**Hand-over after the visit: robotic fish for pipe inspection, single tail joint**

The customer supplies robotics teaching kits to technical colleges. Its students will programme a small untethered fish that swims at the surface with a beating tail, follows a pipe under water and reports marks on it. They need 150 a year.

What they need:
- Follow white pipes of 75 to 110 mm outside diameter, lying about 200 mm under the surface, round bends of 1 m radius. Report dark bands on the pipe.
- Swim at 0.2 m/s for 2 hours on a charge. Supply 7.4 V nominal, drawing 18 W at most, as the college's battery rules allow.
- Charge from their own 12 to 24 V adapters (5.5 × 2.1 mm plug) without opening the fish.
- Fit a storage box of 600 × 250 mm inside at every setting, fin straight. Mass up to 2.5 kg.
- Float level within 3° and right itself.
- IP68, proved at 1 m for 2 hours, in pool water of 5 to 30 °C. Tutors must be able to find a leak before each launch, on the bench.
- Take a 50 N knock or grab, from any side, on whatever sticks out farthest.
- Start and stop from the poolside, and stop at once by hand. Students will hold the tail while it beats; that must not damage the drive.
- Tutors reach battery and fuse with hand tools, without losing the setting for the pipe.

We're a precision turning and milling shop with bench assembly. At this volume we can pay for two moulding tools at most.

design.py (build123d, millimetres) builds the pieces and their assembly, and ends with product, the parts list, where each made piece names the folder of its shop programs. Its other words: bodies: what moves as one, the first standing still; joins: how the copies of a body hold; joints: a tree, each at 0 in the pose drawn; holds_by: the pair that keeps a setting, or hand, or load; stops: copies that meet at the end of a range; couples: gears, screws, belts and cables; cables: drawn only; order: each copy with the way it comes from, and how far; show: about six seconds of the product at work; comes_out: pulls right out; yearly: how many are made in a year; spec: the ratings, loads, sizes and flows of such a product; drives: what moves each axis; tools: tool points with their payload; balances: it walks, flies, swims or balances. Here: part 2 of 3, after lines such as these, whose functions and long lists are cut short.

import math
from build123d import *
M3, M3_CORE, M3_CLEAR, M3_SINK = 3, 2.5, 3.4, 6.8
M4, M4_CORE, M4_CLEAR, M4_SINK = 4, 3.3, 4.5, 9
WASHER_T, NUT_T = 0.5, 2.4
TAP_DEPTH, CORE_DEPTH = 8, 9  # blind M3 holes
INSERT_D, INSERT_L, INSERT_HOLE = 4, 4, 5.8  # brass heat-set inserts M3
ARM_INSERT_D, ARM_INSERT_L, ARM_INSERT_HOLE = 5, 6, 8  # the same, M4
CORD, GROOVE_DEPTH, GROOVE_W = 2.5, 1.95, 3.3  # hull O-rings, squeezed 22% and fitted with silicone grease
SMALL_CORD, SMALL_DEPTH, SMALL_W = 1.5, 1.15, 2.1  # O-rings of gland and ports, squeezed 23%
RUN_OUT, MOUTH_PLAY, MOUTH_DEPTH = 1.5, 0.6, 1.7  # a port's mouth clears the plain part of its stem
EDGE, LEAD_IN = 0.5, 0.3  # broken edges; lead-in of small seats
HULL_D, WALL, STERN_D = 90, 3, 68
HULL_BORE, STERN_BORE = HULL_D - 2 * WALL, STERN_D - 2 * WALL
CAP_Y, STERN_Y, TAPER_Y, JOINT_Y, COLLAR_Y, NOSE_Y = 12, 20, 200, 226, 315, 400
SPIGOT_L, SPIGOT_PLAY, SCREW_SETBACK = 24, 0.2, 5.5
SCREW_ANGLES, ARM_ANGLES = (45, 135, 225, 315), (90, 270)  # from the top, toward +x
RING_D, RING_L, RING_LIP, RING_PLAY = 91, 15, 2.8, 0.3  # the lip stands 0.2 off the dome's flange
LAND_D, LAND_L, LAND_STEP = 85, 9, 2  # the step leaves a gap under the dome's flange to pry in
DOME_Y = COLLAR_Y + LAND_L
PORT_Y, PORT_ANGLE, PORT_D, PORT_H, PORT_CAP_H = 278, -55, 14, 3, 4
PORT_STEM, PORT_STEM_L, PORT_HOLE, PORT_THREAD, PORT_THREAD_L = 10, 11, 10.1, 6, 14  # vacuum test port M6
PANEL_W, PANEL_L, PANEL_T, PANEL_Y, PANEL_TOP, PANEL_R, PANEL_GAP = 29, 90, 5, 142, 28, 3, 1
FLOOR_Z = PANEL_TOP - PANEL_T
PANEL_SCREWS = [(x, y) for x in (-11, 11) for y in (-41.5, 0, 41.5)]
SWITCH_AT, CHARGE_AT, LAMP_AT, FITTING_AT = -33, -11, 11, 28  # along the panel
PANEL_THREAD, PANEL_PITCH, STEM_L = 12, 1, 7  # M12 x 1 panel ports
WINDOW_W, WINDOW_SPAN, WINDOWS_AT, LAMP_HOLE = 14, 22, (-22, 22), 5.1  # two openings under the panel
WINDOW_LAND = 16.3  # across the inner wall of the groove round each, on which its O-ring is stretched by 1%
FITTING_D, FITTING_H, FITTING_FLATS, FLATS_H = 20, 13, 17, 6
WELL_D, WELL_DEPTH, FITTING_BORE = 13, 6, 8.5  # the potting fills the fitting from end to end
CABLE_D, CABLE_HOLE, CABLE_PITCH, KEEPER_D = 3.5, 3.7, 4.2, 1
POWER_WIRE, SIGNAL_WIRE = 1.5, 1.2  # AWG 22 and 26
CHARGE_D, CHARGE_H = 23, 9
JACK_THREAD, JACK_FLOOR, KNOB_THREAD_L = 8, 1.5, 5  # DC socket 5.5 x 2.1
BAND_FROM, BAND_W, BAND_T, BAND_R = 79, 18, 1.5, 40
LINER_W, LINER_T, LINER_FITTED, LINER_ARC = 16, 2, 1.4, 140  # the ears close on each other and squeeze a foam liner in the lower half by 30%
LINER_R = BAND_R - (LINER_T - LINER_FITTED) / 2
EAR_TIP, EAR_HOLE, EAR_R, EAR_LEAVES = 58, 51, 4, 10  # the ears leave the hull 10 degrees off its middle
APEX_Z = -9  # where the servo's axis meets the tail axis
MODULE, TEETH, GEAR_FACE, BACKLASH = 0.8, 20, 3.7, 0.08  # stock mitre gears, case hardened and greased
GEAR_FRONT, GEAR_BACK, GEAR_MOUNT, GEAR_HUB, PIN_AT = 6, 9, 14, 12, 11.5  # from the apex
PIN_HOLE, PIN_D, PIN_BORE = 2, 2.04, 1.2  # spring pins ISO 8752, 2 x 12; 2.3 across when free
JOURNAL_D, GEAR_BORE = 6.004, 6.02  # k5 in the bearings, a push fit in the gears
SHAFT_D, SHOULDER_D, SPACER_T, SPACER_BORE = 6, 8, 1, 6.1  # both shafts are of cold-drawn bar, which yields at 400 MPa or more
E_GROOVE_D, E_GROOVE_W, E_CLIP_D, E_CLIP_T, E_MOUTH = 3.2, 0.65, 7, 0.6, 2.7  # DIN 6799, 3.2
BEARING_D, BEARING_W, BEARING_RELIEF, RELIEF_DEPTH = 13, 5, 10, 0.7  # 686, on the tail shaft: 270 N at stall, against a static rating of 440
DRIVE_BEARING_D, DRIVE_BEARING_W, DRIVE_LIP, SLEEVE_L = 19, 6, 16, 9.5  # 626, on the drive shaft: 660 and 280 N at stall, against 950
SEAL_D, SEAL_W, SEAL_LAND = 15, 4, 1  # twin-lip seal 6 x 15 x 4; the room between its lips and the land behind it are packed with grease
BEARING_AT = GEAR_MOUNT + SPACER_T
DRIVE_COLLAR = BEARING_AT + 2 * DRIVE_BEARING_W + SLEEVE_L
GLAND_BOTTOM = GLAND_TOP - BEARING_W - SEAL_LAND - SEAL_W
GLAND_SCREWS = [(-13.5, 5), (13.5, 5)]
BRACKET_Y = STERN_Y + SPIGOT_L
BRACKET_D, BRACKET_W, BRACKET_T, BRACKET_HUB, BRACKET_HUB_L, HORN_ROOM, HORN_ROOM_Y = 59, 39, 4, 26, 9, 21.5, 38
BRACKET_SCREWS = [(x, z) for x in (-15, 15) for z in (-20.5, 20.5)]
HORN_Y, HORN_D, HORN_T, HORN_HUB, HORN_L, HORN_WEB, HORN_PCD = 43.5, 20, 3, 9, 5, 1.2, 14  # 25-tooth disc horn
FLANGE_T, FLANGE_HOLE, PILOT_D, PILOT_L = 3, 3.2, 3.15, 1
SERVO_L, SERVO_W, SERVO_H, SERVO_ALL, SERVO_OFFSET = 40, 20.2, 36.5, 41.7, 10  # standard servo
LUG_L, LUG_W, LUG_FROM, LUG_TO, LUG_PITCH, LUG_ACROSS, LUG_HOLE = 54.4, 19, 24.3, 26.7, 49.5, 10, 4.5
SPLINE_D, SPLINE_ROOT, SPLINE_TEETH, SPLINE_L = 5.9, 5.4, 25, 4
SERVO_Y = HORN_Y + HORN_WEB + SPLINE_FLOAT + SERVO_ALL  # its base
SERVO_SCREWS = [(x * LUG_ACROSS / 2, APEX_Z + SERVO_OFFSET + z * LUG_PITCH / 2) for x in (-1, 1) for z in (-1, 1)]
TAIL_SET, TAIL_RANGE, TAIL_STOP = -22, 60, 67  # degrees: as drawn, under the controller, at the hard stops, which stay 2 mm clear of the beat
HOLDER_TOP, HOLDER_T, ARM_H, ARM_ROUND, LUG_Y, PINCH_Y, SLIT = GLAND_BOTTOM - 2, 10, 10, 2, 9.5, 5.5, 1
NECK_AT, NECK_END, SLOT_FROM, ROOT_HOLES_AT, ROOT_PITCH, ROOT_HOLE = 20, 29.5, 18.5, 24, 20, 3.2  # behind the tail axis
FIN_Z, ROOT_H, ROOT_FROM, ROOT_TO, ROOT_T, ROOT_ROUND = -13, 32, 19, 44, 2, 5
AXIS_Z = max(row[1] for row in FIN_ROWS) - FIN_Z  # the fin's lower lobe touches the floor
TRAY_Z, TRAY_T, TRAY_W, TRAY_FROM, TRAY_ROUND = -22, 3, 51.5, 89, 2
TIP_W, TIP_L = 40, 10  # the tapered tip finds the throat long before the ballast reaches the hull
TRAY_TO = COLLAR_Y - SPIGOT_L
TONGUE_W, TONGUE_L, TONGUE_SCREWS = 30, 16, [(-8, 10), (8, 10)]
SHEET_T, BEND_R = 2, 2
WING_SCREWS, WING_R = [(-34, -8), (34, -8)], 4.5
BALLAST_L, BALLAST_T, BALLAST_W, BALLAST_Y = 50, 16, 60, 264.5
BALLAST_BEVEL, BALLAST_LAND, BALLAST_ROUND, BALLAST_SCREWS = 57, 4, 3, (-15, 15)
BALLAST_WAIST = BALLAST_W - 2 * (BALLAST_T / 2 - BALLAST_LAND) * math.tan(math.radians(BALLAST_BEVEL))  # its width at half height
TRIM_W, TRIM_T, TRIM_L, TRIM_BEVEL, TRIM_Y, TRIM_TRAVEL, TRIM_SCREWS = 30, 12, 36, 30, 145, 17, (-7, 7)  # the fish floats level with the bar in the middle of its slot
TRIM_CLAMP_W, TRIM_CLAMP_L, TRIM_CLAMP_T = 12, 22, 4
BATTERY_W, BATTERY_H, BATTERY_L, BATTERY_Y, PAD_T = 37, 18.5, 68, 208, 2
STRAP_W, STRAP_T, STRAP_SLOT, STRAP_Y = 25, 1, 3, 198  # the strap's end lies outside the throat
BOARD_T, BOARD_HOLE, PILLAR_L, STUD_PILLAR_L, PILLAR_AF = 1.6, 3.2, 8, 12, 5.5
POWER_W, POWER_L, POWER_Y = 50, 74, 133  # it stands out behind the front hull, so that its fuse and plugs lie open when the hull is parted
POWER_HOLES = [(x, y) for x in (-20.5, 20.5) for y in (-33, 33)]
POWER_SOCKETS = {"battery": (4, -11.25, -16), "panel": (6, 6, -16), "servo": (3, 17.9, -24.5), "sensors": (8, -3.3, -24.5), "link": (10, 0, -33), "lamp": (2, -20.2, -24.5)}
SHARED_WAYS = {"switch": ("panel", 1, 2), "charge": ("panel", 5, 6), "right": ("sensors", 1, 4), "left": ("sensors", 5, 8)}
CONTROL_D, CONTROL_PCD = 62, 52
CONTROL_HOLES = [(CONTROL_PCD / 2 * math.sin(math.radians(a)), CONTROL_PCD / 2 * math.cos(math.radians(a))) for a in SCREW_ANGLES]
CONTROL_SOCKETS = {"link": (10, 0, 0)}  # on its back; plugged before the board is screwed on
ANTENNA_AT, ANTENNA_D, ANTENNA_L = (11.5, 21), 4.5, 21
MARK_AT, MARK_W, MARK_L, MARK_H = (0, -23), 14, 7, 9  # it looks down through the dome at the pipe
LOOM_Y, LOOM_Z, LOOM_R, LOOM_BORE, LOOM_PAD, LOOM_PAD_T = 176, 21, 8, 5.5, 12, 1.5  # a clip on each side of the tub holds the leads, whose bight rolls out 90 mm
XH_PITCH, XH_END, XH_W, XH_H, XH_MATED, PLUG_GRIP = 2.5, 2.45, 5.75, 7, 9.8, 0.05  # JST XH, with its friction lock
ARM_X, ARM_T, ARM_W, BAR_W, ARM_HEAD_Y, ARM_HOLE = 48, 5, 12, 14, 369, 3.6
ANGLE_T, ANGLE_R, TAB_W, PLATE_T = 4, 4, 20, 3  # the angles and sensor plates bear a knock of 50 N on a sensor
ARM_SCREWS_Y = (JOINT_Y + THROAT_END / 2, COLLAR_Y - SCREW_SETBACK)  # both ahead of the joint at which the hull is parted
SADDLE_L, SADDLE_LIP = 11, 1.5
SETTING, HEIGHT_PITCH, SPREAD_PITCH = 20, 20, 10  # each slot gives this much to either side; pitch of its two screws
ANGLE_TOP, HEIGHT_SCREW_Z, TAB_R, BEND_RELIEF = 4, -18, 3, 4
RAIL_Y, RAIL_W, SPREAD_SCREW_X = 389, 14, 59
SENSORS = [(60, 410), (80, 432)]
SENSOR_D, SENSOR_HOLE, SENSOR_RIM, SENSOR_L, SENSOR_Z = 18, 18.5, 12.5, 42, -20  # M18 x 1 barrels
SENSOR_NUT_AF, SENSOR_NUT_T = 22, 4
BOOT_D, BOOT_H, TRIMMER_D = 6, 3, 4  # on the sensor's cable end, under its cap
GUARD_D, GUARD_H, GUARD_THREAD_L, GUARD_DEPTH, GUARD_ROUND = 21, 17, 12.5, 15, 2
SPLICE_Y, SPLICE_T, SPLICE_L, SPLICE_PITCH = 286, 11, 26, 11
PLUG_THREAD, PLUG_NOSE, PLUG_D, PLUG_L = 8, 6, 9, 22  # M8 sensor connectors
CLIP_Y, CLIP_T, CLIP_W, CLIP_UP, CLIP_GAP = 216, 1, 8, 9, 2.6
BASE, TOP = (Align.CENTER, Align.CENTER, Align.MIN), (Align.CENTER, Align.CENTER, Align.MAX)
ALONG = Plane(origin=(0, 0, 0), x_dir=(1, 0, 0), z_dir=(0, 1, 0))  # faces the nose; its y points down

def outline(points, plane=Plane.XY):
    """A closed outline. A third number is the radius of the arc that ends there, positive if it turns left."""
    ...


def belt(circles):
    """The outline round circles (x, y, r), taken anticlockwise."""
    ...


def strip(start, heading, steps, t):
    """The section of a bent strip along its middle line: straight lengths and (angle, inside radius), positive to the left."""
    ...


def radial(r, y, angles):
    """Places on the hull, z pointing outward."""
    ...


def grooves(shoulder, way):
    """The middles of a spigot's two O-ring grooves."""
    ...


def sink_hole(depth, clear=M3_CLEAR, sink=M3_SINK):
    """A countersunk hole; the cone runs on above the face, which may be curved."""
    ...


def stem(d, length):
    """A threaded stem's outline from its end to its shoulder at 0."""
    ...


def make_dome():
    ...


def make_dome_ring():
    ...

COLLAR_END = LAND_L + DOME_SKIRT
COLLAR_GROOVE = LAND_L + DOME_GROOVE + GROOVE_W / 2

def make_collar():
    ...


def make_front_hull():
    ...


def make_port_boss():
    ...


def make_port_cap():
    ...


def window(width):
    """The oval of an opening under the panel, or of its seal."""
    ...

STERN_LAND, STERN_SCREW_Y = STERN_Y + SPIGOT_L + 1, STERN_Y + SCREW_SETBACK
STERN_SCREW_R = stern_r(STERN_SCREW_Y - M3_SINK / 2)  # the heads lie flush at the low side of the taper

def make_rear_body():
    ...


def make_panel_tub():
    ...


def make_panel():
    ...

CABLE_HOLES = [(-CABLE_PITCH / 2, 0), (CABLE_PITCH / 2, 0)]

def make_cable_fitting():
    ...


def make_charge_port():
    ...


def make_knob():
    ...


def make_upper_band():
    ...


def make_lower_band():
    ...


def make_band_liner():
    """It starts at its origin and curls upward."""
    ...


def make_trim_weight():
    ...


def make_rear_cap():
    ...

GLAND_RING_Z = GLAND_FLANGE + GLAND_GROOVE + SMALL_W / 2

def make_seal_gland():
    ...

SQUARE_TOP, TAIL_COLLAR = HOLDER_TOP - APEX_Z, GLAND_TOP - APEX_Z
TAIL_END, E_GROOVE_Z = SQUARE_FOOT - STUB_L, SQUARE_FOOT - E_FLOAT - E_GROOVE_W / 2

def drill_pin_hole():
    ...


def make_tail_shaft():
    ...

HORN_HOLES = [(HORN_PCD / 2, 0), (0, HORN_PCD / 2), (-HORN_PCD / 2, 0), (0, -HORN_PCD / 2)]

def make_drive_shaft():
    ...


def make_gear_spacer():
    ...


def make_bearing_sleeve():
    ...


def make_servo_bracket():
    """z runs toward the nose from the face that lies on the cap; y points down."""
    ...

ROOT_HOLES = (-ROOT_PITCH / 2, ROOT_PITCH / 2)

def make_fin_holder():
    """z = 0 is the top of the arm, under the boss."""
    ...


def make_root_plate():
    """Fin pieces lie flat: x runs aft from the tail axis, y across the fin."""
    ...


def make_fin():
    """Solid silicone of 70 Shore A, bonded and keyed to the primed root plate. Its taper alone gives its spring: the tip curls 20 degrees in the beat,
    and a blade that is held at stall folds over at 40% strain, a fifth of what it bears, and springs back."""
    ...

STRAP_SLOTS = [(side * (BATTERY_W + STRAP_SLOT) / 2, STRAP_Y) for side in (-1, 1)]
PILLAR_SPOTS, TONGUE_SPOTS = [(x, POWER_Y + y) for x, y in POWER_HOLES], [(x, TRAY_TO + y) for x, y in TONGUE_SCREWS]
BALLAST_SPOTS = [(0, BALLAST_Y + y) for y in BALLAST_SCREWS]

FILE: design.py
def make_tray():
    w, t, end = TRAY_W / 2, TONGUE_W / 2, TRAY_TO - 1
    half = [(TIP_W / 2, TRAY_FROM), (w, TRAY_FROM + TIP_L), (w, end), (t, end), (t, TRAY_TO + TONGUE_L)]
    plan = outline(half + [(-x, y) for x, y in half[::-1]])
    with BuildPart() as tray:
        with BuildSketch() as sketch:
            add(plan)
            fillet(sketch.vertices().filter_by_position(Axis.Y, end - 1, end + TONGUE_L + 2), TRAY_ROUND)
            with Locations((0, TRIM_Y)):
                SlotOverall(2 * (TRIM_SCREWS[1] + TRIM_TRAVEL) + M4, M4_CLEAR, rotation=90, mode=Mode.SUBTRACT)
            with Locations(*BALLAST_SPOTS):
                Circle(M4_CLEAR / 2, mode=Mode.SUBTRACT)
            with Locations(*STRAP_SLOTS):
                SlotCenterToCenter(STRAP_W, STRAP_SLOT, rotation=90, mode=Mode.SUBTRACT)
        extrude(amount=TRAY_T, dir=(0, 0, 1))
        with Locations(*[Pos(x, y) * Rot(180, 0, 0) for x, y in PILLAR_SPOTS + TONGUE_SPOTS]):
            sink_hole(TRAY_T)
    return tray.part


def wing_outline():
    """The tray bracket's upright, from the end of its bend; heights from the tray's top."""
    x, z, foot, low = WING_SCREWS[1][0], WING_SCREWS[1][1] - TRAY_Z - TRAY_T, TONGUE_W / 2, SHEET_T + BEND_R
    half = [(foot, low), (foot, z - WING_R), (x, z - WING_R), (x + WING_R, z, WING_R), (x, z + WING_R, WING_R)]
    return half + [(-x, z + WING_R), (-x - WING_R, z, WING_R), (-x, z - WING_R, WING_R), (-foot, z - WING_R), (-foot, low)]


def make_tray_bracket():
    """Its origin lies on the tray, in the collar's rear face."""
    with BuildPart() as bracket:
        extrude(outline(strip((TONGUE_L, SHEET_T / 2), 180, [TONGUE_L - BEND_R, (-90, BEND_R)], SHEET_T), Plane.YZ), TONGUE_W / 2, both=True)
        extrude(outline(wing_outline(), Plane.XZ), SHEET_T, dir=(0, -1, 0))
        with Locations(*TONGUE_SCREWS):
            Hole(M3_CLEAR / 2, 2 * SHEET_T)
        with Locations(*[Pos(x, 0, z - TRAY_Z - TRAY_T) * Rot(90, 0, 0) for x, z in WING_SCREWS]):
            Hole(M3_CLEAR / 2, 2 * SHEET_T)
    return bracket.part


def ballast_plan():
    with BuildSketch() as sketch:
        RectangleRounded(BALLAST_W, BALLAST_L, BALLAST_ROUND)
    return sketch.sketch


def make_ballast_plate():
    with BuildPart() as plate:
        extrude(ballast_plan(), BALLAST_T / 2, both=True)
        for side in (1, -1):
            split(bisect_by=Plane(origin=(side * BALLAST_WAIST / 2, 0, 0), z_dir=(side, 0, -math.tan(math.radians(BALLAST_BEVEL)))), keep=Keep.BOTTOM)
        with Locations(*[(0, y, BALLAST_T / 2) for y in BALLAST_SCREWS]):
            Cylinder(M4 / 2, TAP_DEPTH + 1, align=TOP, mode=Mode.SUBTRACT)
            Cylinder(M4_CORE / 2, CORE_DEPTH + 3, align=TOP, mode=Mode.SUBTRACT)
    return plate.part


def make_trim_bar():
    """Its rear end is bevelled to ride into the rear body."""
    lean = TRIM_T / 2 * math.tan(math.radians(TRIM_BEVEL))
    side = outline([(lean - TRIM_L / 2, -TRIM_T / 2), (TRIM_L / 2, -TRIM_T / 2), (TRIM_L / 2, TRIM_T / 2), (-lean - TRIM_L / 2, TRIM_T / 2)], Plane.YZ)
    with BuildPart() as bar:
        extrude(side, TRIM_W / 2, both=True)
        with Locations(*[Pos(0, y, -TRIM_T / 2) * Rot(180, 0, 0) for y in TRIM_SCREWS]):
            sink_hole(TRIM_T, M4_CLEAR, M4_SINK)
    return bar.part


def trim_clamp_plan():
    with BuildSketch() as sketch:
        RectangleRounded(TRIM_CLAMP_W, TRIM_CLAMP_L, 2)
    return sketch.sketch


def make_trim_clamp():
    """The nut of both screws, on top of the tray."""
    with BuildPart() as clamp:
        extrude(trim_clamp_plan(), TRIM_CLAMP_T)
        with Locations(*[(0, y) for y in TRIM_SCREWS]):
            Hole(M4 / 2)
    return clamp.part


def make_battery_pad():
    with BuildPart() as pad:
        with BuildSketch():
            RectangleRounded(BATTERY_W - 2, BATTERY_L, 2)
        extrude(amount=PAD_T)
    return pad.part


def make_power_board():
    with BuildPart() as board:
        with BuildSketch():
            Rectangle(POWER_W, POWER_L)
            with Locations(*POWER_HOLES):
                Circle(BOARD_HOLE / 2, mode=Mode.SUBTRACT)
        extrude(amount=BOARD_T)
    return board.part


def make_control_board():
    with BuildPart() as board:
        with BuildSketch():
            Circle(CONTROL_D / 2)
            with Locations(*CONTROL_HOLES):
                Circle(BOARD_HOLE / 2, mode=Mode.SUBTRACT)
        extrude(amount=BOARD_T)
    return board.part


# ---- Outriggers
ANGLE_X = ARM_X + ARM_T
HEIGHT_PAIR, SPREAD_PAIR = (-HEIGHT_PITCH / 2, HEIGHT_PITCH / 2), (-SPREAD_PITCH / 2, SPREAD_PITCH / 2)


def clamp_slot(x, y, pitch, width=M3_CLEAR, rotation=0):
    """The screws' shanks end the travel."""
    with Locations((x, y)):
        SlotOverall(2 * SETTING + pitch + M3, width, rotation=rotation, mode=Mode.SUBTRACT)


def arm_plan():
    """It lies flat: x runs along the hull, y upward."""
    with BuildSketch() as sketch:
        SlotCenterPoint(((CLIP_Y + ARM_HEAD_Y - BAR_W / 2) / 2, 0), (CLIP_Y, 0), BAR_W)
        with Locations((ARM_HEAD_Y - BAR_W / 2, 0)):
            Rectangle(BAR_W, BAR_W)
        with Locations((ARM_HEAD_Y, HEIGHT_SCREW_Z)):
            SlotCenterToCenter(2 * SETTING + HEIGHT_PITCH, ARM_W, rotation=90)
        clamp_slot(ARM_HEAD_Y, HEIGHT_SCREW_Z, HEIGHT_PITCH, ARM_HOLE, 90)
        with Locations(*[(y, 0) for y in ARM_SCREWS_Y]):
            Circle(M4_CLEAR / 2, mode=Mode.SUBTRACT)
    return sketch.sketch


def make_outrigger_arm():
    with BuildPart() as arm:
        extrude(arm_plan(), ARM_T)
        with Locations((CLIP_Y, 0), (SPLICE_Y, 0)):  # clip and splice have their own screws
            Hole(M3 / 2)
    return arm.part


TAB_L = ANGLE_TOP - HEIGHT_SCREW_Z + HEIGHT_PITCH / 2 + ARM_W / 2
TAB_HOLES = [HEIGHT_SCREW_Z + z - ANGLE_TOP for z in HEIGHT_PAIR]


def angle_shelf():
    """The level part of the right angle: the rail with its slot, and the gusset behind it. x = 0 lies on the arm."""
    bend, aft, y, x = ANGLE_T + ANGLE_R, ARM_W / 2 - TAB_W, RAIL_Y - ARM_HEAD_Y, SPREAD_SCREW_X - ANGLE_X
    r, reach = RAIL_W / 2, SETTING + SPREAD_PITCH / 2
    rail = outline(belt([(x - reach, y, r), (-ARM_T, ARM_W / 2 + BEND_RELIEF + r, r), (bend, ARM_W / 2 + BEND_RELIEF + r, r), (x + reach, y, r)]))
    gusset = outline(belt([(bend + r, aft + r, r), (x + reach, y, r), (bend + r, y, r)]))  # so that it bears a knock
    with BuildSketch() as shelf:
        add([rail, gusset])
        with Locations((bend, aft)):
            Rectangle(r, y - aft, align=Align.MIN)
        with Locations((bend, (ARM_W + BEND_RELIEF) / 2)):
            Circle(BEND_RELIEF / 2, mode=Mode.SUBTRACT)
        clamp_slot(x, y, SPREAD_PITCH)
    return shelf.sketch


def make_right_angle():
    bend = ANGLE_T + ANGLE_R
    with BuildPart() as angle:
        extrude(angle_shelf(), ANGLE_T, dir=(0, 0, -1))
        extrude(outline(strip((bend, -ANGLE_T / 2), 180, [(90, ANGLE_R), TAB_L - bend], ANGLE_T), Plane.XZ.offset(-ARM_W / 2)), TAB_W, dir=(0, -1, 0))
        fillet(angle.edges().filter_by(Axis.X).group_by(Axis.Z)[0], TAB_R)
        with Locations(*[Pos(0, 0, z) * Rot(0, 90, 0) for z in TAB_HOLES]):
            Hole(M3_CLEAR / 2, 2 * ANGLE_T)
    return angle.part


def make_left_angle():
    right = make_right_angle()
    with BuildPart() as angle:
        add(right)
        mirror(about=Plane.YZ, mode=Mode.REPLACE)
    return angle.part


SENSOR_SPOTS = [(x - SPREAD_SCREW_X, y - RAIL_Y) for x, y in SENSORS]


def make_sensor_plate():
    plan = outline(belt([*[(x, 0, RAIL_W / 2) for x in SPREAD_PAIR], *[(x, y, SENSOR_RIM) for x, y in SENSOR_SPOTS[::-1]]]))
    with BuildPart() as plate:
        extrude(plan, PLATE_T / 2, both=True)
        with Locations(*SENSOR_SPOTS):
            Hole(SENSOR_HOLE / 2)
        with Locations(*[(x, 0) for x in SPREAD_PAIR]):
            Hole(M3_CLEAR / 2)
    return plate.part


def make_arm_saddle():
    """z = 0 lies on the hull; two lips locate the arm."""
    seat, play = ARM_X - HULL_D / 2, 0.2
    with BuildPart() as saddle:
        with Locations((0, 0, seat + SADDLE_LIP)):
            Box(BAR_W + 2 * (play + SADDLE_LIP), SADDLE_L, 2 * seat + SADDLE_LIP, align=TOP)
            Box(BAR_W + 2 * play, SADDLE_L, SADDLE_LIP, align=TOP, mode=Mode.SUBTRACT)
        with Locations((0, 0, -HULL_D / 2)):
            Cylinder(HULL_D / 2, 2 * SADDLE_L, rotation=(90, 0, 0), mode=Mode.SUBTRACT)
        Hole(M4_CLEAR / 2)
    return saddle.part


GUARD_OUTSIDE = [(GUARD_D / 2, 0), (GUARD_D / 2, GUARD_H - GUARD_ROUND), (GUARD_D / 2 - GUARD_ROUND, GUARD_H, GUARD_ROUND)]


def make_sensor_cap():
    """It guards the cable boot and trimmer of the sensor, which is sealed by its maker. It unscrews by hand and slides up the cable, so that the range can be set."""
    with BuildPart() as cap:
        revolve(outline([(0, 0), *GUARD_OUTSIDE, (0, GUARD_H)], Plane.XZ), Axis.Z)
        Hole(SENSOR_D / 2, GUARD_THREAD_L)
        Hole((SENSOR_D - 1) / 2, GUARD_DEPTH)
        Hole(CABLE_HOLE / 2)
    return cap.part


# ---- Bought parts, to their catalogue sizes
def make_screw(kind, length, d=M3):
    with BuildPart() as screw:
        Cylinder(d / 2, length, align=TOP)
        if kind == "sunk":  # ISO 10642
            Cone(d / 2, 1.12 * d, 0.62 * d, align=TOP)
        elif kind == "cap":  # ISO 4762
            Cylinder({M3: 2.75, M4: 3.5}[d], d, align=BASE)
        elif kind == "button":  # ISO 7380
            revolve(outline([(0, 0), (0.95 * d, 0), (0.95 * d, 0.25), (0.38 * d, 0.55 * d, d), (0, 0.55 * d)], Plane.XZ), Axis.Z)
        with BuildSketch(screw.faces().sort_by(Axis.Z)[-1]):
            RegularPolygon({"sunk": d / 4 + 0.25, "cap": d / 2 - 0.25 * (d == M3) - 0.5 * (d == M4), "button": d / 3 - 0.05}[kind], 6, major_radius=False)
        extrude(amount=-1.1, mode=Mode.SUBTRACT)
    return screw.part


def make_hexagon(flats, height, bore):
    with BuildPart() as hexagon:
        with BuildSketch():
            RegularPolygon(flats / 2, 6, major_radius=False)
            Circle(bore / 2, mode=Mode.SUBTRACT)
        extrude(amount=height)
    return hexagon.part


def make_lock_nut():  # ISO 10511 M3
    with BuildPart() as nut:
        add(make_hexagon(5.5, NUT_T, M3))
        Cylinder(2.6, 4, align=BASE)
        Hole(M3 / 2)
    return nut.part


def make_stud_pillar():
    with BuildPart() as pillar:
        add(make_hexagon(PILLAR_AF, STUD_PILLAR_L, M3))
        Cylinder(M3 / 2, 4, align=BASE)
        Cylinder(M3 / 2, 6, align=TOP)
    return pillar.part


def make_ring(bore, d, height, align=BASE):
    with BuildPart() as ring:
        Cylinder(d / 2, height, align=align)
        Hole(bore / 2)
    return ring.part


def make_e_clip():
    """Its mouth opens toward +x."""
    with BuildPart() as clip:
        add(make_ring(E_GROOVE_D, E_CLIP_D, E_CLIP_T))
        Box(E_CLIP_D, E_MOUTH, E_CLIP_T, align=(Align.MIN, Align.CENTER, Align.MIN), mode=Mode.SUBTRACT)
    return clip.part


def make_o_ring(bore, cord):
    with BuildPart() as ring:
        Torus((bore + cord) / 2, cord / 2)
    return ring.part


def make_window_ring():
    """A round O-ring as it lies in its oval groove."""
    way = window(WINDOW_LAND + SMALL_CORD).wire()
    with BuildPart() as ring:
        with BuildSketch(Plane(way @ 0, z_dir=way % 0)):
            Circle(SMALL_CORD / 2)
        sweep(path=way)
    return ring.part


def make_shaft_seal():
    """Its open side, with the main lip, faces the water."""
    r, lip = SEAL_D / 2, SHAFT_D / 2 - 0.15
    with BuildPart() as seal:
        revolve(outline([(r, 0), (r, SEAL_W), (lip + 0.6, SEAL_W), (lip, SEAL_W - 0.6), (lip + 0.7, SEAL_W / 2), (lip, 1), (lip + 0.6, 0.3), (lip + 1.6, 0.3),
                         (lip + 1.6, SEAL_W - 1.2), (r - 1.2, SEAL_W - 1.2), (r - 1.2, 0)], Plane.XZ), Axis.Z)
    return seal.part


def tooth_gap():
    """The gap between two teeth, from the apex out through its involute outline on the back cone."""
    pitch, cone = MODULE * TEETH / 2 * math.sqrt(2), Vector(1, 0, 1).normalized()  # the equivalent spur gear's pitch radius is the cone distance
    base, involute = pitch * math.cos(math.radians(20)), lambda a: math.tan(a) - a
    root, tip = pitch - 1.25 * MODULE, pitch + 1.3 * MODULE
    flank = []
    for r in (root, *[base + (tip - base) * k / 4 for k in range(5)]):
        a = (math.pi * MODULE + BACKLASH) / (4 * pitch) - involute(math.radians(20)) + involute(math.acos(min(base / r, 1)))
        flank.append((r * math.cos(a) - pitch, r * math.sin(a)))
    back = Plane(cone * pitch, x_dir=(1, 0, -1), z_dir=cone)
    corners = [back.from_local_coords(p) * 1.1 for p in flank + [(u, -v) for u, v in flank[::-1]]]
    sides = [Face(Wire.make_polygon([(0, 0, 0), a, b])) for a, b in zip(corners, corners[1:] + corners[:1])]
    return Solid(Shell([Face(Wire.make_polygon(corners[::-1])), *sides])).fix()


def make_mitre_gear():
    """Its origin is the apex of the pitch cone."""
    r, add_on, gap = MODULE * TEETH / 2, MODULE / math.sqrt(2), tooth_gap()
    toe = 1 - GEAR_FACE / (r * math.sqrt(2))
    with BuildPart() as gear:
        revolve(outline([(GEAR_BORE / 2, GEAR_FRONT), (2 * r * toe - GEAR_FRONT, GEAR_FRONT), ((r + add_on) * toe, (r - add_on) * toe), (r + add_on, r - add_on), (2 * r - GEAR_BACK, GEAR_BACK),
                         (GEAR_HUB / 2, GEAR_BACK), (GEAR_HUB / 2, GEAR_MOUNT), (GEAR_BORE / 2, GEAR_MOUNT)], Plane.XZ), Axis.Z)
        for k in range(TEETH):
            add(gap, rotation=(0, 0, (k + 0.5) * 360 / TEETH), mode=Mode.SUBTRACT)
        drill_pin_hole()
    return gear.part


def spline_outline():
    radii = [SPLINE_D / 2, SPLINE_ROOT / 2] * SPLINE_TEETH
    return [(r * math.cos(k * math.pi / SPLINE_TEETH), r * math.sin(k * math.pi / SPLINE_TEETH)) for k, r in enumerate(radii)]


def make_servo_case():
    """z runs along the output from the base; the case reaches out along x."""
    with BuildPart() as case:
        with BuildSketch():
            with Locations((SERVO_OFFSET, 0)):
                RectangleRounded(SERVO_L, SERVO_W, 1.5)
        extrude(amount=SERVO_H - 2.5)
        with BuildSketch(Plane.XY.offset(SERVO_H - 2.5)):
            with Locations((SERVO_OFFSET, 0)):
                RectangleRounded(SERVO_L - 4, SERVO_W - 3, 3)
        extrude(amount=2.5, taper=15)
        with BuildSketch(Plane.XY.offset(LUG_FROM)):
            with Locations((SERVO_OFFSET, 0)):
                RectangleRounded(LUG_L, LUG_W, 2)
                with GridLocations(LUG_PITCH, LUG_ACROSS, 2, 2):
                    Circle(LUG_HOLE / 2, mode=Mode.SUBTRACT)
                with GridLocations(LUG_L, LUG_ACROSS, 2, 2):
                    Rectangle(LUG_HOLE, 2.4, mode=Mode.SUBTRACT)
        extrude(amount=LUG_TO - LUG_FROM)
        with Locations((SERVO_OFFSET, 0, LUG_TO)):  # ribs on the lugs
            Box(LUG_L - 4, 1.2, 2, align=BASE)
        with Locations(Pos(SERVO_OFFSET - SERVO_L / 2, 0, 4) * Rot(0, -90, 0)):  # the lead's grommet
            Cylinder(2.5, 3, align=BASE)
        with Locations((0, 0, SERVO_H)):
            Hole(SHAFT_D / 2 + 0.03, 6)
    return case.part


def make_servo_output():
    with BuildPart() as output:
        with Locations((0, 0, SERVO_ALL - SPLINE_L)):
            Cylinder(SHAFT_D / 2, 7, align=TOP)
        extrude(outline(spline_outline(), Plane.XY.offset(SERVO_ALL)), SPLINE_L, dir=(0, 0, -1))
        with Locations((0, 0, SERVO_ALL)):
            Hole(M3 / 2, 6)
    return output.part


def make_servo_horn():
    with BuildPart() as horn:
        Cylinder(HORN_D / 2, HORN_T, align=TOP)
        Cylinder(HORN_HUB / 2, HORN_L, align=TOP)
        extrude(outline(spline_outline(), Plane.XY.offset(-HORN_WEB)), HORN_L, dir=(0, 0, -1), mode=Mode.SUBTRACT)
        Hole(FLANGE_HOLE / 2)
        with Locations(*HORN_HOLES):
            Hole(M3 / 2)
    return horn.part


def make_switch():
    with BuildPart() as switch:
        revolve(outline([(0, -18), (5, -18), (5, -12), (6, -12), (6, 0), (8.5, 0), (8.5, 3), (6.5, 5), (4.5, 5), (4.5, 7), (3, 8.5, 1.5), (0, 8.5)], Plane.XZ), Axis.Z)
        with Locations((-1, 0, -18), (1, 0, -18)):
            Box(0.5, 2, 3, align=TOP)
    return switch.part


def make_charge_socket():
    with BuildPart() as socket:
        revolve(outline([(0, -13), (3.25, -13), (3.25, -8), (4, -8), (4, 0), (5, 0), (5, 2), (2.8, 2), (2.8, -7), (1, -7), (1, 1), (0, 1)], Plane.XZ), Axis.Z)
    return socket.part


def make_lamp():
    with BuildPart() as lamp:
        revolve(outline([(0, 0), (2.9, 0), (2.9, 1), (2.5, 1), (2.5, 6.1), (0, 8.6, 2.5)], Plane.XZ), Axis.Z)
        with Locations((-1.25, 0), (1.25, 0)):
            Box(0.5, 0.5, 4, align=TOP)
    return lamp.part


def make_potting():
    with BuildPart() as potting:
        Cylinder(WELL_D / 2, WELL_DEPTH, align=TOP)
        Cylinder(FITTING_BORE / 2, FITTING_H + STEM_L, align=TOP)
        with Locations(*CABLE_HOLES):
            Hole(CABLE_HOLE / 2)
    return potting.part


def make_sensor():
    with BuildPart() as sensor:
        Cylinder(SENSOR_D / 2, SENSOR_L, align=BASE)
        chamfer(sensor.edges().filter_by(GeomType.CIRCLE), EDGE)
        Hole(SENSOR_D / 2 - 2, 1)  # the lens lies behind a rim
        with Locations((0, 0, SENSOR_L)):
            Cylinder(BOOT_D / 2, BOOT_H, align=BASE)
            with Locations(((BOOT_D + TRIMMER_D) / 2 + EDGE, 0)):
                Hole(TRIMMER_D / 2, 1)
    return sensor.part


SPLICE_PORTS = [Pos(x, way * SPLICE_L / 2, SPLICE_T / 2) * Rot(-90 * way, 0, 0) for x, way in ((SPLICE_PITCH / 2, 1), (-SPLICE_PITCH / 2, 1), (0, -1))]


def make_splice():
    """Two sockets ahead for the sensors, one aft for the trunk cable."""
    half = [(SPLICE_T / 2, -SPLICE_L / 2), (SPLICE_T / 2, -SPLICE_L / 4), ((SPLICE_PITCH + SPLICE_T) / 2, SPLICE_L / 6), ((SPLICE_PITCH + SPLICE_T) / 2, SPLICE_L / 2)]
    with BuildPart() as splice:
        extrude(outline(half + [(-x, y) for x, y in half[::-1]]), SPLICE_T)
        fillet([e for e in splice.edges().filter_by(Axis.Z, reverse=True) if abs(e.center().X) > 1], 2)
        with Locations(*SPLICE_PORTS):
            Hole(PLUG_THREAD / 2, PLUG_NOSE + 1)
        Hole(M3_CLEAR / 2)
    return splice.part


def make_cable_plug():
    """Threaded nose, coupling nut, body and bend relief."""
    r = PLUG_D / 2
    with BuildPart() as plug:
        revolve(outline([(0, -PLUG_NOSE), *stem(PLUG_THREAD, PLUG_NOSE), (r, 0), (r, 6), (r - EDGE, 6), (r - EDGE, PLUG_L - 7), (CABLE_D / 2 + 0.7, PLUG_L), (0, PLUG_L)], Plane.XZ), Axis.Z)
    return plug.part


def make_loom_clip():
    with BuildPart() as clip:
        Box(LOOM_PAD, LOOM_PAD, LOOM_PAD_T, align=BASE)
        with Locations((0, 0, LOOM_PAD_T + LOOM_BORE / 2)):
            Cylinder(LOOM_BORE / 2 + CLIP_T, CLIP_W, rotation=(90, 0, 0))
            Cylinder(LOOM_BORE / 2 - 0.05, CLIP_W, rotation=(90, 0, 0), mode=Mode.SUBTRACT)
            Box(SIGNAL_WIRE, CLIP_W, LOOM_BORE, align=BASE, mode=Mode.SUBTRACT)
    return clip.part


def make_antenna():
    with BuildPart() as antenna:
        Cylinder(ANTENNA_D / 2, ANTENNA_L, align=BASE)
        with Locations((0, 0, ANTENNA_L)):
            Hole(ANTENNA_D / 2 - EDGE, ANTENNA_L - 1)
    return antenna.part


def make_mark_sensor():
    """Its two lenses look along -y."""
    with BuildPart() as sensor:
        Box(MARK_W, MARK_L, MARK_H, align=BASE)
        with Locations(*[Pos(side * MARK_W / 4, -MARK_L / 2, MARK_H / 2) * Rot(90, 0, 0) for side in (1, -1)]):
            Cylinder(2.5, 1.5, align=BASE)
    return sensor.part


def make_cable_clip():
    with BuildPart() as clip:
        with Locations((CLIP_UP / 2 - 2, 0)):
            Box(CLIP_UP + 4, CLIP_W, CLIP_T, align=BASE)
        with Locations((CLIP_UP, 0, CLIP_T + CABLE_HOLE / 2)):
            Cylinder(CABLE_HOLE / 2 + CLIP_T - 0.05, CLIP_W, rotation=(90, 0, 0))
            Cylinder(CABLE_HOLE / 2, CLIP_W, rotation=(90, 0, 0), mode=Mode.SUBTRACT)
            Box(CLIP_GAP, CLIP_W, CABLE_HOLE, align=BASE, mode=Mode.SUBTRACT)
        Hole(M3_CLEAR / 2)
    return clip.part


def make_battery():
    with BuildPart() as battery:
        with BuildSketch(Plane.XZ):
            with Locations((0, BATTERY_H / 2)):
                SlotOverall(BATTERY_W, BATTERY_H)
        extrude(amount=BATTERY_L / 2, both=True)
    return battery.part


def make_battery_strap():
    """Round the battery and under the tray; z = 0 is the tray's underside."""
    def loop(out):
        w, r, top = BATTERY_W / 2 + out, BATTERY_H / 2 + out, TRAY_T + PAD_T + BATTERY_H + out
        return outline([(w, -out), (w, top - r), (w - r, top, r), (r - w, top), (-w, top - r, r), (-w, -out)], Plane.XZ)

    with BuildPart() as strap:
        extrude(loop(STRAP_T), STRAP_W / 2, both=True)
        extrude(loop(0), STRAP_W / 2, both=True, mode=Mode.SUBTRACT)
    return strap.part


def make_plug(ways, less=0.0):
    """A JST XH plug with its two key ribs, as it sits in its socket."""
    length = XH_PITCH * (ways - 1) + 3.2
    with BuildPart() as plug:
        with Locations((0, 0, 2)):
            Box(length - less, 4.1 - less, XH_MATED - 2, align=BASE)
            with Locations((-length / 2 + 1.2, XH_W / 4), (length / 2 - 1.2, XH_W / 4)):
                Box(1, XH_W / 2, XH_MATED - 2, align=BASE)
    return plug.part


def make_socket(ways):
    plug = make_plug(ways, PLUG_GRIP)
    with BuildPart() as socket:
        Box(XH_PITCH * (ways - 1) + 2 * XH_END, XH_W, XH_H, align=BASE)
        add(plug, mode=Mode.SUBTRACT)
    return socket.part


# ---- Where things stand
HULL = Pos(0, 0, AXIS_Z)
TAIL = HULL * Rot(0, 0, TAIL_SET)
TAIL_APEX = TAIL * Pos(0, 0, APEX_Z)
DRIVE_TURN = 180 / TEETH - TAIL_SET  # half a tooth, so that the gears mesh
DRIVE = HULL * Pos(0, 0, APEX_Z) * ALONG.location * Rot(0, 0, DRIVE_TURN)
FIN = TAIL * Plane(origin=(0, 0, FIN_Z), x_dir=(0, -1, 0), z_dir=(-1, 0, 0)).location
PANEL = HULL * Pos(0, PANEL_Y, PANEL_TOP)
PORT = HULL * radial(HULL_D / 2, PORT_Y, [PORT_ANGLE])[0]
TRAY = HULL * Pos(0, 0, TRAY_Z)
POWER = TRAY * Pos(0, POWER_Y, TRAY_T + PILLAR_L) * Rot(0, 0, 180)
CONTROL = HULL * Plane(origin=(0, COLLAR_Y + COLLAR_END + STUD_PILLAR_L, 0), x_dir=(-1, 0, 0), z_dir=(0, 1, 0)).location
FORWARD, AFT, DOWN = Rot(-90, 0, 0), Rot(90, 0, 0), Rot(180, 0, 0)  # turn a part's z that way
SIDES = (1, -1)  # right, left
PLATE_TOP = ANGLE_TOP + PLATE_T
TUB_SIDE = PANEL_W / 2 + PANEL_GAP + WALL

SOCKETS = {**{f"power {name}": (ways, POWER * Pos(x, y, BOARD_T)) for name, (ways, x, y) in POWER_SOCKETS.items()},
           **{f"control {name}": (ways, CONTROL * Pos(x, y) * Rot(0, 180, 0)) for name, (ways, x, y) in CONTROL_SOCKETS.items()}}


def sockets_of(ways):
    return [place for n, place in SOCKETS.values() if n == ways]


def beside(side, x, y, z=0):
    """A place on the right or left, its z pointing outward and its x upward."""
    return HULL * Plane(origin=(side * x, y, z), x_dir=(0, 0, 1), z_dir=(side, 0, 0)).location


if __name__ == "__main__":
    sunk8, sunk10, button6, button10 = make_screw("sunk", 8), make_screw("sunk", 10), make_screw("button", 6), make_screw("button", 10)
    cap10, washer, lock_nut, insert = make_screw("cap", 10), make_ring(3.2, 7, WASHER_T), make_lock_nut(), make_ring(M3, INSERT_D, INSERT_L, TOP)
    inner_ring, outer_ring = make_ring(SHAFT_D, 8.2, BEARING_W), make_ring(8.6, BEARING_D, BEARING_W)
    gear, spacer, arm, saddle = make_mitre_gear(), make_gear_spacer(), make_outrigger_arm(), make_arm_saddle()
    sensor_plate, sensor, sensor_cap, sensor_nut = make_sensor_plate(), make_sensor(), make_sensor_cap(), make_hexagon(SENSOR_NUT_AF, SENSOR_NUT_T, SENSOR_D)
    drive_inner, drive_outer = make_ring(SHAFT_D, 10.2, DRIVE_BEARING_W), make_ring(10.6, DRIVE_BEARING_D, DRIVE_BEARING_W)
    weight, splice, cable_plug, clip, arm_insert = make_trim_weight(), make_splice(), make_cable_plug(), make_cable_clip(), make_ring(M4, ARM_INSERT_D, ARM_INSERT_L, TOP)
    hull_ring, stern_ring, panel_ring = make_o_ring(78, CORD), make_o_ring(56, CORD), make_o_ring(PANEL_THREAD, SMALL_CORD)
    bearings = [TAIL_APEX * Pos(0, 0, TAIL_COLLAR - BEARING_W), TAIL_APEX * Pos(0, 0, BEARING_AT)]
    drive_bearings = [DRIVE * Pos(0, 0, BEARING_AT), DRIVE * Pos(0, 0, DRIVE_COLLAR - DRIVE_BEARING_W)]
    sensor_spots = [HULL * Pos(side * x, y) for side in SIDES for x, y in SENSORS]
    splices = [HULL * Pos(side * ANGLE_X, SPLICE_Y) * Rot(0, 90 * side, 0) for side in SIDES]
    spigot_r, band = (HULL_BORE - SPIGOT_PLAY) / 2, HULL * Pos(0, BAND_FROM + BAND_W / 2)
    servo = HULL * Plane(origin=(0, SERVO_Y, APEX_Z), x_dir=(0, 0, 1), z_dir=(0, -1, 0)).location
    horn = DRIVE * Pos(0, 0, HORN_Y) * DOWN
    assembly = Compound(children=[
        HULL * make_rear_body(),  # Rear body-1
        HULL * make_panel_tub(),  # Panel tub-1
        HULL * Pos(0, JOINT_Y) * make_front_hull(),  # Front hull-1
        HULL * Pos(0, COLLAR_Y) * make_collar(),  # Collar-1
        HULL * Pos(0, DOME_Y) * make_dome(),  # Dome-1
        HULL * Pos(0, COLLAR_Y) * make_dome_ring(),  # Dome ring-1
        HULL * make_rear_cap(),  # Rear cap-1
        *[HULL * Pos(0, y) * FORWARD * hull_ring for y in grooves(JOINT_Y, -1) + grooves(COLLAR_Y, -1)],  # Hull O-ring
        *[HULL * Pos(0, y) * FORWARD * stern_ring for y in grooves(STERN_Y, 1)],  # Cap O-ring
        HULL * Pos(0, COLLAR_Y + COLLAR_GROOVE) * FORWARD * make_o_ring(71, CORD),  # Dome O-ring-1
        *[HULL * place * insert for place in radial(spigot_r - 0.05, JOINT_Y - SCREW_SETBACK, SCREW_ANGLES)],  # Insert
        *[HULL * Pos(x, PANEL_Y + y, FLOOR_Z) * insert for x, y in PANEL_SCREWS],  # Insert
        *[HULL * place * arm_insert for r, y in zip((HULL_D / 2, spigot_r), ARM_SCREWS_Y) for place in radial(r - 0.08, y, ARM_ANGLES)],  # Arm insert
        *[beside(side, TUB_SIDE, LOOM_Y, LOOM_Z) * make_loom_clip() for side in SIDES],  # Loom clip
        *[HULL * place * sunk8 for place in radial(HULL_D / 2 - 0.04, JOINT_Y - SCREW_SETBACK, SCREW_ANGLES)],  # Joint screw
        *[HULL * place * sunk10 for place in radial(STERN_SCREW_R - 0.04, STERN_SCREW_Y, SCREW_ANGLES)],  # Cap screw
        *[HULL * place * sunk10 for place in radial(HULL_D / 2 - 0.04, COLLAR_Y - SCREW_SETBACK, SCREW_ANGLES)],  # Collar screw
        *[HULL * place * sunk10 for place in radial(RING_D / 2 - 0.04, COLLAR_Y + LAND_L / 2, SCREW_ANGLES)],  # Ring screw
        PORT * make_port_boss(),  # Port boss-1
        PORT * Pos(0, 0, PORT_H - SMALL_DEPTH / 2) * make_o_ring(PORT_THREAD, SMALL_CORD),  # Port O-ring-1
        PORT * Pos(0, 0, PORT_H) * make_port_cap(),  # Port cap-1

        PANEL * make_panel(),  # Panel-1
        *[PANEL * Pos(0, y, -SMALL_DEPTH / 2 - PANEL_T) * make_window_ring() for y in WINDOWS_AT],  # Window O-ring
        *[PANEL * Pos(x, y) * button10 for x, y in PANEL_SCREWS],  # Panel screw
        *[PANEL * Pos(0, y, z - SMALL_DEPTH / 2) * panel_ring for y, z in ((SWITCH_AT, 0), (CHARGE_AT, 0), (FITTING_AT, 0), (CHARGE_AT, CHARGE_H))],  # Panel O-ring
        PANEL * Pos(0, SWITCH_AT) * make_switch(),  # Main switch-1
        PANEL * Pos(0, CHARGE_AT) * make_charge_port(),  # Charge port-1
        PANEL * Pos(0, CHARGE_AT, JACK_FLOOR) * make_charge_socket(),  # Charge socket-1
        PANEL * Pos(0, CHARGE_AT, CHARGE_H) * make_knob(),  # Knob-1
        PANEL * Pos(0, LAMP_AT, -PANEL_T - 1) * make_lamp(),  # Lamp-1
        PANEL * Pos(0, FITTING_AT) * make_cable_fitting(),  # Cable fitting-1
        PANEL * Pos(0, FITTING_AT, FITTING_H) * make_potting(),  # Potting-1

        band * make_upper_band(),  # Upper band-1
        band * Rot(0, 180, 0) * make_lower_band(),  # Lower band-1
        band * Rot(0, LINER_ARC / 2, 0) * Pos(0, 0, -LINER_R - LINER_T) * make_band_liner(),  # Band liner-1
        *[band * Pos(side * EAR_HOLE, 0, -BAND_T) * DOWN * make_screw("cap", 16) for side in SIDES],  # Band screw
        *[band * Pos(side * EAR_HOLE, 0, BAND_T) * make_hexagon(5.5, NUT_T, M3) for side in SIDES],  # Band nut
        *[band * Pos(side * EAR_HOLE, 0, BAND_T + NUT_T) * weight for side in SIDES],  # Trim weight

        HULL * Pos(0, 0, GLAND_BOTTOM) * make_seal_gland(),  # Seal gland-1
        HULL * Pos(0, 0, GLAND_BOTTOM + GLAND_RING_Z) * make_o_ring(15.5, SMALL_CORD),  # Gland O-ring-1
        HULL * Pos(0, 0, GLAND_BOTTOM) * make_shaft_seal(),  # Shaft seal-1
        *[HULL * Pos(x, y, GLAND_BOTTOM + 0.04) * DOWN * sunk10 for x, y in GLAND_SCREWS],  # Gland screw
        *[place * outer_ring for place in bearings],  # Bearing outer
        *[place * inner_ring for place in bearings],  # Bearing inner
        *[place * drive_outer for place in drive_bearings],  # Drive bearing outer
        *[place * drive_inner for place in drive_bearings],  # Drive bearing inner
        DRIVE * Pos(0, 0, BEARING_AT + DRIVE_BEARING_W) * make_bearing_sleeve(),  # Bearing sleeve-1
        TAIL_APEX * make_tail_shaft(),  # Tail shaft-1
        DRIVE * make_drive_shaft(),  # Drive shaft-1
        *[place * gear for place in (TAIL_APEX, DRIVE)],  # Mitre gear
        *[place * Pos(0, 0, GEAR_MOUNT) * spacer for place in (TAIL_APEX, DRIVE)],  # Gear spacer
        *[place * Pos(-GEAR_HUB / 2, 0, PIN_AT) * Rot(0, 90, 0) * make_ring(PIN_BORE, PIN_D, GEAR_HUB) for place in (TAIL_APEX, DRIVE)],  # Gear pin
        HULL * Pos(0, BRACKET_Y) * ALONG.location * make_servo_bracket(),  # Servo bracket-1
        *[HULL * Pos(x, BRACKET_Y + BRACKET_T, z) * FORWARD * cap10 for x, z in BRACKET_SCREWS],  # Bracket screw
        servo * make_servo_case(),  # Servo case-1
        horn * Pos(0, 0, HORN_Y - SERVO_Y) * make_servo_output(),  # Servo output-1
        horn * make_servo_horn(),  # Servo horn-1
        *[horn * Pos(x, y, FLANGE_T) * button6 for x, y in HORN_HOLES],  # Horn screw
        *[HULL * Pos(x, SERVO_Y - LUG_FROM, z) * FORWARD * washer for x, z in SERVO_SCREWS],  # Servo washer
        *[HULL * Pos(x, SERVO_Y - LUG_FROM + WASHER_T, z) * FORWARD * cap10 for x, z in SERVO_SCREWS],  # Servo screw

        TAIL * Pos(0, 0, HOLDER_TOP) * make_fin_holder(),  # Fin holder-1
        TAIL * Pos(HOLDER_T / 2, PINCH_Y, HOLDER_TOP - ARM_H / 2) * Rot(0, 90, 0) * cap10,  # Pinch screw-1
        TAIL_APEX * Pos(0, 0, E_GROOVE_Z - E_GROOVE_W / 2) * make_e_clip(),  # Holder clip-1
        *[TAIL * Pos(ROOT_T / 2, -ROOT_HOLES_AT, FIN_Z + z) * Rot(0, 90, 0) * make_screw("cap", 6) for z in ROOT_HOLES],  # Fin screw
        FIN * make_fin(),  # Fin-1
        FIN * make_root_plate(),  # Root plate-1

        TRAY * make_tray(),  # Tray-1
        TRAY * Pos(0, TRAY_TO, TRAY_T) * make_tray_bracket(),  # Tray bracket-1
        *[TRAY * Pos(x, y, 0.04) * DOWN * sunk10 for x, y in TONGUE_SPOTS],  # Tray screw
        *[TRAY * Pos(x, y, 0.04) * DOWN * make_screw("sunk", 6) for x, y in PILLAR_SPOTS],  # Pillar screw
        *[TRAY * Pos(x, TRAY_TO + y, TRAY_T + SHEET_T) * lock_nut for x, y in TONGUE_SCREWS],  # Tray nut
        *[HULL * Pos(x, TRAY_TO - SHEET_T, z) * AFT * make_screw("cap", 8) for x, z in WING_SCREWS],  # Wing screw
        TRAY * Pos(0, BALLAST_Y, -BALLAST_T / 2) * make_ballast_plate(),  # Ballast plate-1
        *[TRAY * Pos(x, y, TRAY_T) * make_screw("cap", 10, M4) for x, y in BALLAST_SPOTS],  # Ballast screw
        TRAY * Pos(0, TRIM_Y, -TRIM_T / 2) * make_trim_bar(),  # Trim bar-1
        TRAY * Pos(0, TRIM_Y, TRAY_T) * make_trim_clamp(),  # Trim clamp-1
        *[TRAY * Pos(0, TRIM_Y + y, 0.02 - TRIM_T) * DOWN * make_screw("sunk", 20, M4) for y in TRIM_SCREWS],  # Trim screw
        TRAY * Pos(0, BATTERY_Y, TRAY_T) * make_battery_pad(),  # Battery pad-1
        TRAY * Pos(0, BATTERY_Y, TRAY_T + PAD_T) * make_battery(),  # Battery-1
        TRAY * Pos(0, STRAP_Y) * make_battery_strap(),  # Battery strap-1
        *[POWER * Pos(x, y, -PILLAR_L) * make_hexagon(PILLAR_AF, PILLAR_L, M3) for x, y in POWER_HOLES],  # Pillar
        *[CONTROL * Pos(x, y, -STUD_PILLAR_L) * make_stud_pillar() for x, y in CONTROL_HOLES],  # Stud pillar
        POWER * make_power_board(),  # Power board-1
        CONTROL * make_control_board(),  # Control board-1
        CONTROL * Pos(*ANTENNA_AT, BOARD_T) * make_antenna(),  # Antenna-1
        CONTROL * Pos(*MARK_AT, BOARD_T) * make_mark_sensor(),  # Mark sensor-1
        *[board * Pos(x, y, BOARD_T) * button6 for board, holes in ((POWER, POWER_HOLES), (CONTROL, CONTROL_HOLES)) for x, y in holes],  # Board screw
        *[place * make_socket(2) for place in sockets_of(2)],  # Socket XH2
        *[place * make_socket(3) for place in sockets_of(3)],  # Socket XH3
        *[place * make_socket(4) for place in sockets_of(4)],  # Socket XH4
        *[place * make_socket(6) for place in sockets_of(6)],  # Socket XH6
        *[place * make_socket(8) for place in sockets_of(8)],  # Socket XH8
        *[place * make_socket(10) for place in sockets_of(10)],  # Socket XH10
        *[place * make_plug(2) for place in sockets_of(2)],  # Plug XH2
        *[place * make_plug(3) for place in sockets_of(3)],  # Plug XH3
        *[place * make_plug(4) for place in sockets_of(4)],  # Plug XH4
        *[place * make_plug(6) for place in sockets_of(6)],  # Plug XH6
        *[place * make_plug(8) for place in sockets_of(8)],  # Plug XH8
        *[place * make_plug(10) for place in sockets_of(10)],  # Plug XH10

        *[beside(side, HULL_D / 2, y) * saddle for side in SIDES for y in ARM_SCREWS_Y],  # Arm saddle
        *[HULL * Plane.YZ.offset(x).location * arm for x in (ARM_X, -ANGLE_X)],  # Outrigger arm
        *[beside(side, ANGLE_X, y) * make_screw("button", 16, M4) for side in SIDES for y in ARM_SCREWS_Y],  # Arm screw
        *[beside(side, ANGLE_X, CLIP_Y) * clip for side in SIDES],  # Cable clip
        *[beside(side, ANGLE_X + CLIP_T, CLIP_Y) * button6 for side in SIDES],  # Clip screw
        *[place * splice for place in splices],  # Splice
        *[place * Pos(0, 0, SPLICE_T) * washer for place in splices],  # Splice washer
        *[place * Pos(0, 0, SPLICE_T + WASHER_T) * make_screw("button", 16) for place in splices],  # Splice screw
        *[place * port * cable_plug for place in splices for port in SPLICE_PORTS],  # Cable plug
        HULL * Pos(ANGLE_X, ARM_HEAD_Y, ANGLE_TOP) * make_right_angle(),  # Right angle-1
        HULL * Pos(-ANGLE_X, ARM_HEAD_Y, ANGLE_TOP) * make_left_angle(),  # Left angle-1
        *[beside(side, ANGLE_X + ANGLE_T, ARM_HEAD_Y, HEIGHT_SCREW_Z + z) * make_screw("button", 14) for side in SIDES for z in HEIGHT_PAIR],  # Height screw
        *[beside(side, ARM_X, ARM_HEAD_Y, HEIGHT_SCREW_Z + z) * DOWN * washer for side in SIDES for z in HEIGHT_PAIR],  # Height washer
        *[beside(side, ARM_X - WASHER_T, ARM_HEAD_Y, HEIGHT_SCREW_Z + z) * DOWN * lock_nut for side in SIDES for z in HEIGHT_PAIR],  # Height nut
        *[HULL * Pos(side * SPREAD_SCREW_X, RAIL_Y, ANGLE_TOP + PLATE_T / 2) * Rot(0, 90 - 90 * side, 0) * sensor_plate for side in SIDES],  # Sensor plate
        *[HULL * Pos(side * SPREAD_SCREW_X + x, RAIL_Y, PLATE_TOP) * make_screw("button", 12) for side in SIDES for x in SPREAD_PAIR],  # Spread screw
        *[HULL * Pos(side * SPREAD_SCREW_X + x, RAIL_Y, ANGLE_TOP - ANGLE_T) * DOWN * washer for side in SIDES for x in SPREAD_PAIR],  # Spread washer
        *[HULL * Pos(side * SPREAD_SCREW_X + x, RAIL_Y, ANGLE_TOP - ANGLE_T - WASHER_T) * DOWN * lock_nut for side in SIDES for x in SPREAD_PAIR],  # Spread nut
        *[place * Pos(0, 0, SENSOR_Z) * sensor for place in sensor_spots],  # Sensor
        *[place * Pos(0, 0, PLATE_TOP + SENSOR_NUT_T) * sensor_cap for place in sensor_spots],  # Sensor cap
        *[place * Pos(0, 0, PLATE_TOP) * sensor_nut for place in sensor_spots],  # Sensor nut
        *[place * Pos(0, 0, ANGLE_TOP - SENSOR_NUT_T) * sensor_nut for place in sensor_spots],  # Sensor nut
    ])


# ---- The product
def some(name, *numbers):
    return [f"{name}-{n}" for n in numbers]


def every(name, count):
    return some(name, *range(1, count + 1))


def made(folder, material, finish, **more):
    return {"folder": folder, "material": material, "finish": finish, **more}


def stainless(size):
    return {"bought": size, "material": "stainless steel 304", "finish": "stainless steel"}


def nitrile(size):
    return {"bought": size, "material": "rubber NBR", "finish": "black rubber"}


def thread(male, d, pitch, start, end):
    return {"male": male, "d": d, "pitch": pitch, "from": start, "to": end}


def put(copies, way=None, travel=30, **more):
    return {"put": [copies] if isinstance(copies, str) else copies, **({"from": list(way), "travel": travel} if way else {}), **more}


def put_radial(name, angles, first=1):
    return [put(f"{name}-{first + k}", (math.sin(math.radians(a)), 0, math.cos(math.radians(a))), 15) for k, a in enumerate(angles)]


def direction(place, way=(0, 0, 1)):
    return tuple((place * Pos(*way)).position - place.position)


def cable(d, finish, *points):
    """Points from the hull axis, as (x, y, z) on the hull or (body, (x, y, z), direction or None); elsewhere it heads from neighbour to neighbour."""
    points = [p if isinstance(p[0], str) else ("hull", p, None) for p in points]
    spots = [Vector(p[1]) for p in points]
    ways = [Vector(p[2]) if p[2] else (spots[k + 1] - spots[k]).normalized() + (spots[k] - spots[k - 1]).normalized() for k, p in enumerate(points)]
    return {"d": d, "finish": finish, "through": [[p[0], list(at + Vector(0, 0, AXIS_Z)), list(way.normalized())] for p, at, way in zip(points, spots, ways)]}


def fanned(point, k, count, d):
    """Wire k of a lead at a point of its way: the wires lie side by side, and fan out to the pitch of a plug."""
    body, at, way, *at_a_plug = point if isinstance(point[0], str) else ("hull", point, None)
    pitch = at_a_plug[0] if at_a_plug else d + 0.1
    return body, (at[0] + (k - (count - 1) / 2) * pitch, *at[1:]), way


def lead(d, colours, *points):
    return [cable(d, f"{colour} plastic", *[fanned(p, k, len(colours), d) for p in points]) for k, colour in enumerate(colours)]


def at_plug(name, way=-1):
    """Where a lead enters (or, with way = 1, leaves) its plug, or its own ways of a plug that it shares."""
    board, lead_name = name.split()
    socket, *own = SHARED_WAYS.get(lead_name, (lead_name,))
    ways, place = SOCKETS[f"{board} {socket}"]
    along = (sum(own) - ways - 1) * XH_PITCH / 2 if own else 0
    return "hull", tuple((place * Pos(along, 0, XH_MATED)).position - Vector(0, 0, AXIS_Z)), direction(place, (0, 0, way)), XH_PITCH


def going(way, x, y, z):
    return "hull", (x, y, z), way


def loomed(s, layer, d, colours, source, socket):
    """A lead from the rear body: through the clip on side s, in its upper or lower layer, round a bight and back to its plug."""
    x, rise, turn, plug = s * (TUB_SIDE + LOOM_PAD_T + LOOM_BORE / 2), layer * (POWER_WIRE + 0.1) / 2, LOOM_Y + LOOM_PAD, at_plug(f"power {socket}")
    low, (u, v, w) = LOOM_Z - 2 * LOOM_R - rise, plug[1]
    return lead(d, colours, *source, going(AHEAD, x, LOOM_Y - LOOM_PAD / 2, LOOM_Z + rise), going(AHEAD, x, LOOM_Y + LOOM_PAD / 2, LOOM_Z + rise),
                going((s * 0.3, 0, -1), x + s * 5, turn + LOOM_R + rise, LOOM_Z - LOOM_R), going(BACK, x + s * 8, turn - 2, low), going(BACK, x + s * 8, v + 14, low + 1),
                going((-s, -0.3, 0), u + s * 6, v + 2, w + 7 - rise), plug)


def outrigger_cables(s, side):
    """The two sensor cables, long enough for the highest and widest setting, and the trunk cable, whose bight in the hull rolls out 90 mm."""
    x, clip, top, fitting = s * (ANGLE_X + SPLICE_T / 2), s * (ANGLE_X + CLIP_T + CABLE_HOLE / 2), SENSOR_Z + SENSOR_L + BOOT_H, (s * CABLE_PITCH / 2, PANEL_Y + FITTING_AT)
    front, rear, body = SPLICE_Y + SPLICE_L / 2 + PLUG_L, SPLICE_Y - SPLICE_L / 2 - PLUG_L, f"{side} sensors"
    inner, outer = [[(body, (s * u, v, top), UP), (body, (s * u, v, top + 3), UP), (body, (s * u, v - 11, top + 14), BACK)] for u, v in SENSORS]
    return [
        cable(CABLE_D, "black rubber", *inner, going(BACK, s * 58, 348, 37), going(BELOW, s * 58, 335, 21), going(BACK, x, front, SPLICE_PITCH / 2)),
        cable(CABLE_D, "black rubber", *outer, going((-s * 0.2, -1, 0), s * 66, 356, 36), going(BELOW, s * 63, 341, 13), going(BACK, x, front, -SPLICE_PITCH / 2)),
        cable(CABLE_D, "black rubber", going(BACK, x, rear, 0), (s * 64, 231, -6), going(BACK, s * 60, 212, -14), going((-s * 0.1, 0, 1), s * 57, 200.5, -2.5),
              going(AHEAD, clip, CLIP_Y - CLIP_W / 2, CLIP_UP), going(AHEAD, clip, CLIP_Y + CLIP_W / 2, CLIP_UP),
              going((-s * 0.35, 1, 0.3), s * 52, 241, 13), going((-s * 0.6, 0, 0.8), s * 42, 252, 26), going((-s * 0.2, -1, 0.15), s * 31, 238, 37), (s * 21, 203, 43), going((-s * 0.5, -0.85, 0), s * 8, 180, 52.5),
              going(BELOW, *fitting, PANEL_TOP + FITTING_H), going(BELOW, *fitting, PANEL_TOP - STEM_L), going(AHEAD, s * CABLE_PITCH / 2, 181, 10), going((s, 0, 0), s * 13, 194, 10),
              going(BACK, s * 24, 182, 10.5), going((-s * 0.7, -0.7, 0), s * 16, 166, 11), at_plug(f"power {side}"))]


UP, BELOW, AHEAD, BACK = (0, 0, 1), (0, 0, -1), (0, 1, 0), (0, -1, 0)
ALUMINIUM, SHEET, ACETAL, BLACK, YELLOW = "aluminium 6061-T6", "aluminium 5052-H32", "acetal (POM)", "black anodised", "#fbe018 paint"
SERVO = "digital servo 6 V 2.5 A, 25 kg cm, coreless motor, steel gears, potentiometer, stall protection"
PANEL_MALE = thread(True, PANEL_THREAD, PANEL_PITCH, [0, 0, -RUN_OUT], [0, 0, -STEM_L])
SOCKET_SIZES = sorted({ways for ways, place in SOCKETS.values()})
SOCKET_COPIES = [(name.split()[0], f"XH{ways}-{[p for n, p in SOCKETS.values() if n == ways].index(place) + 1}") for name, (ways, place) in SOCKETS.items()]
TAIL_AFT, TAIL_SIDE = direction(TAIL, BACK), direction(TAIL, (1, 0, 0))
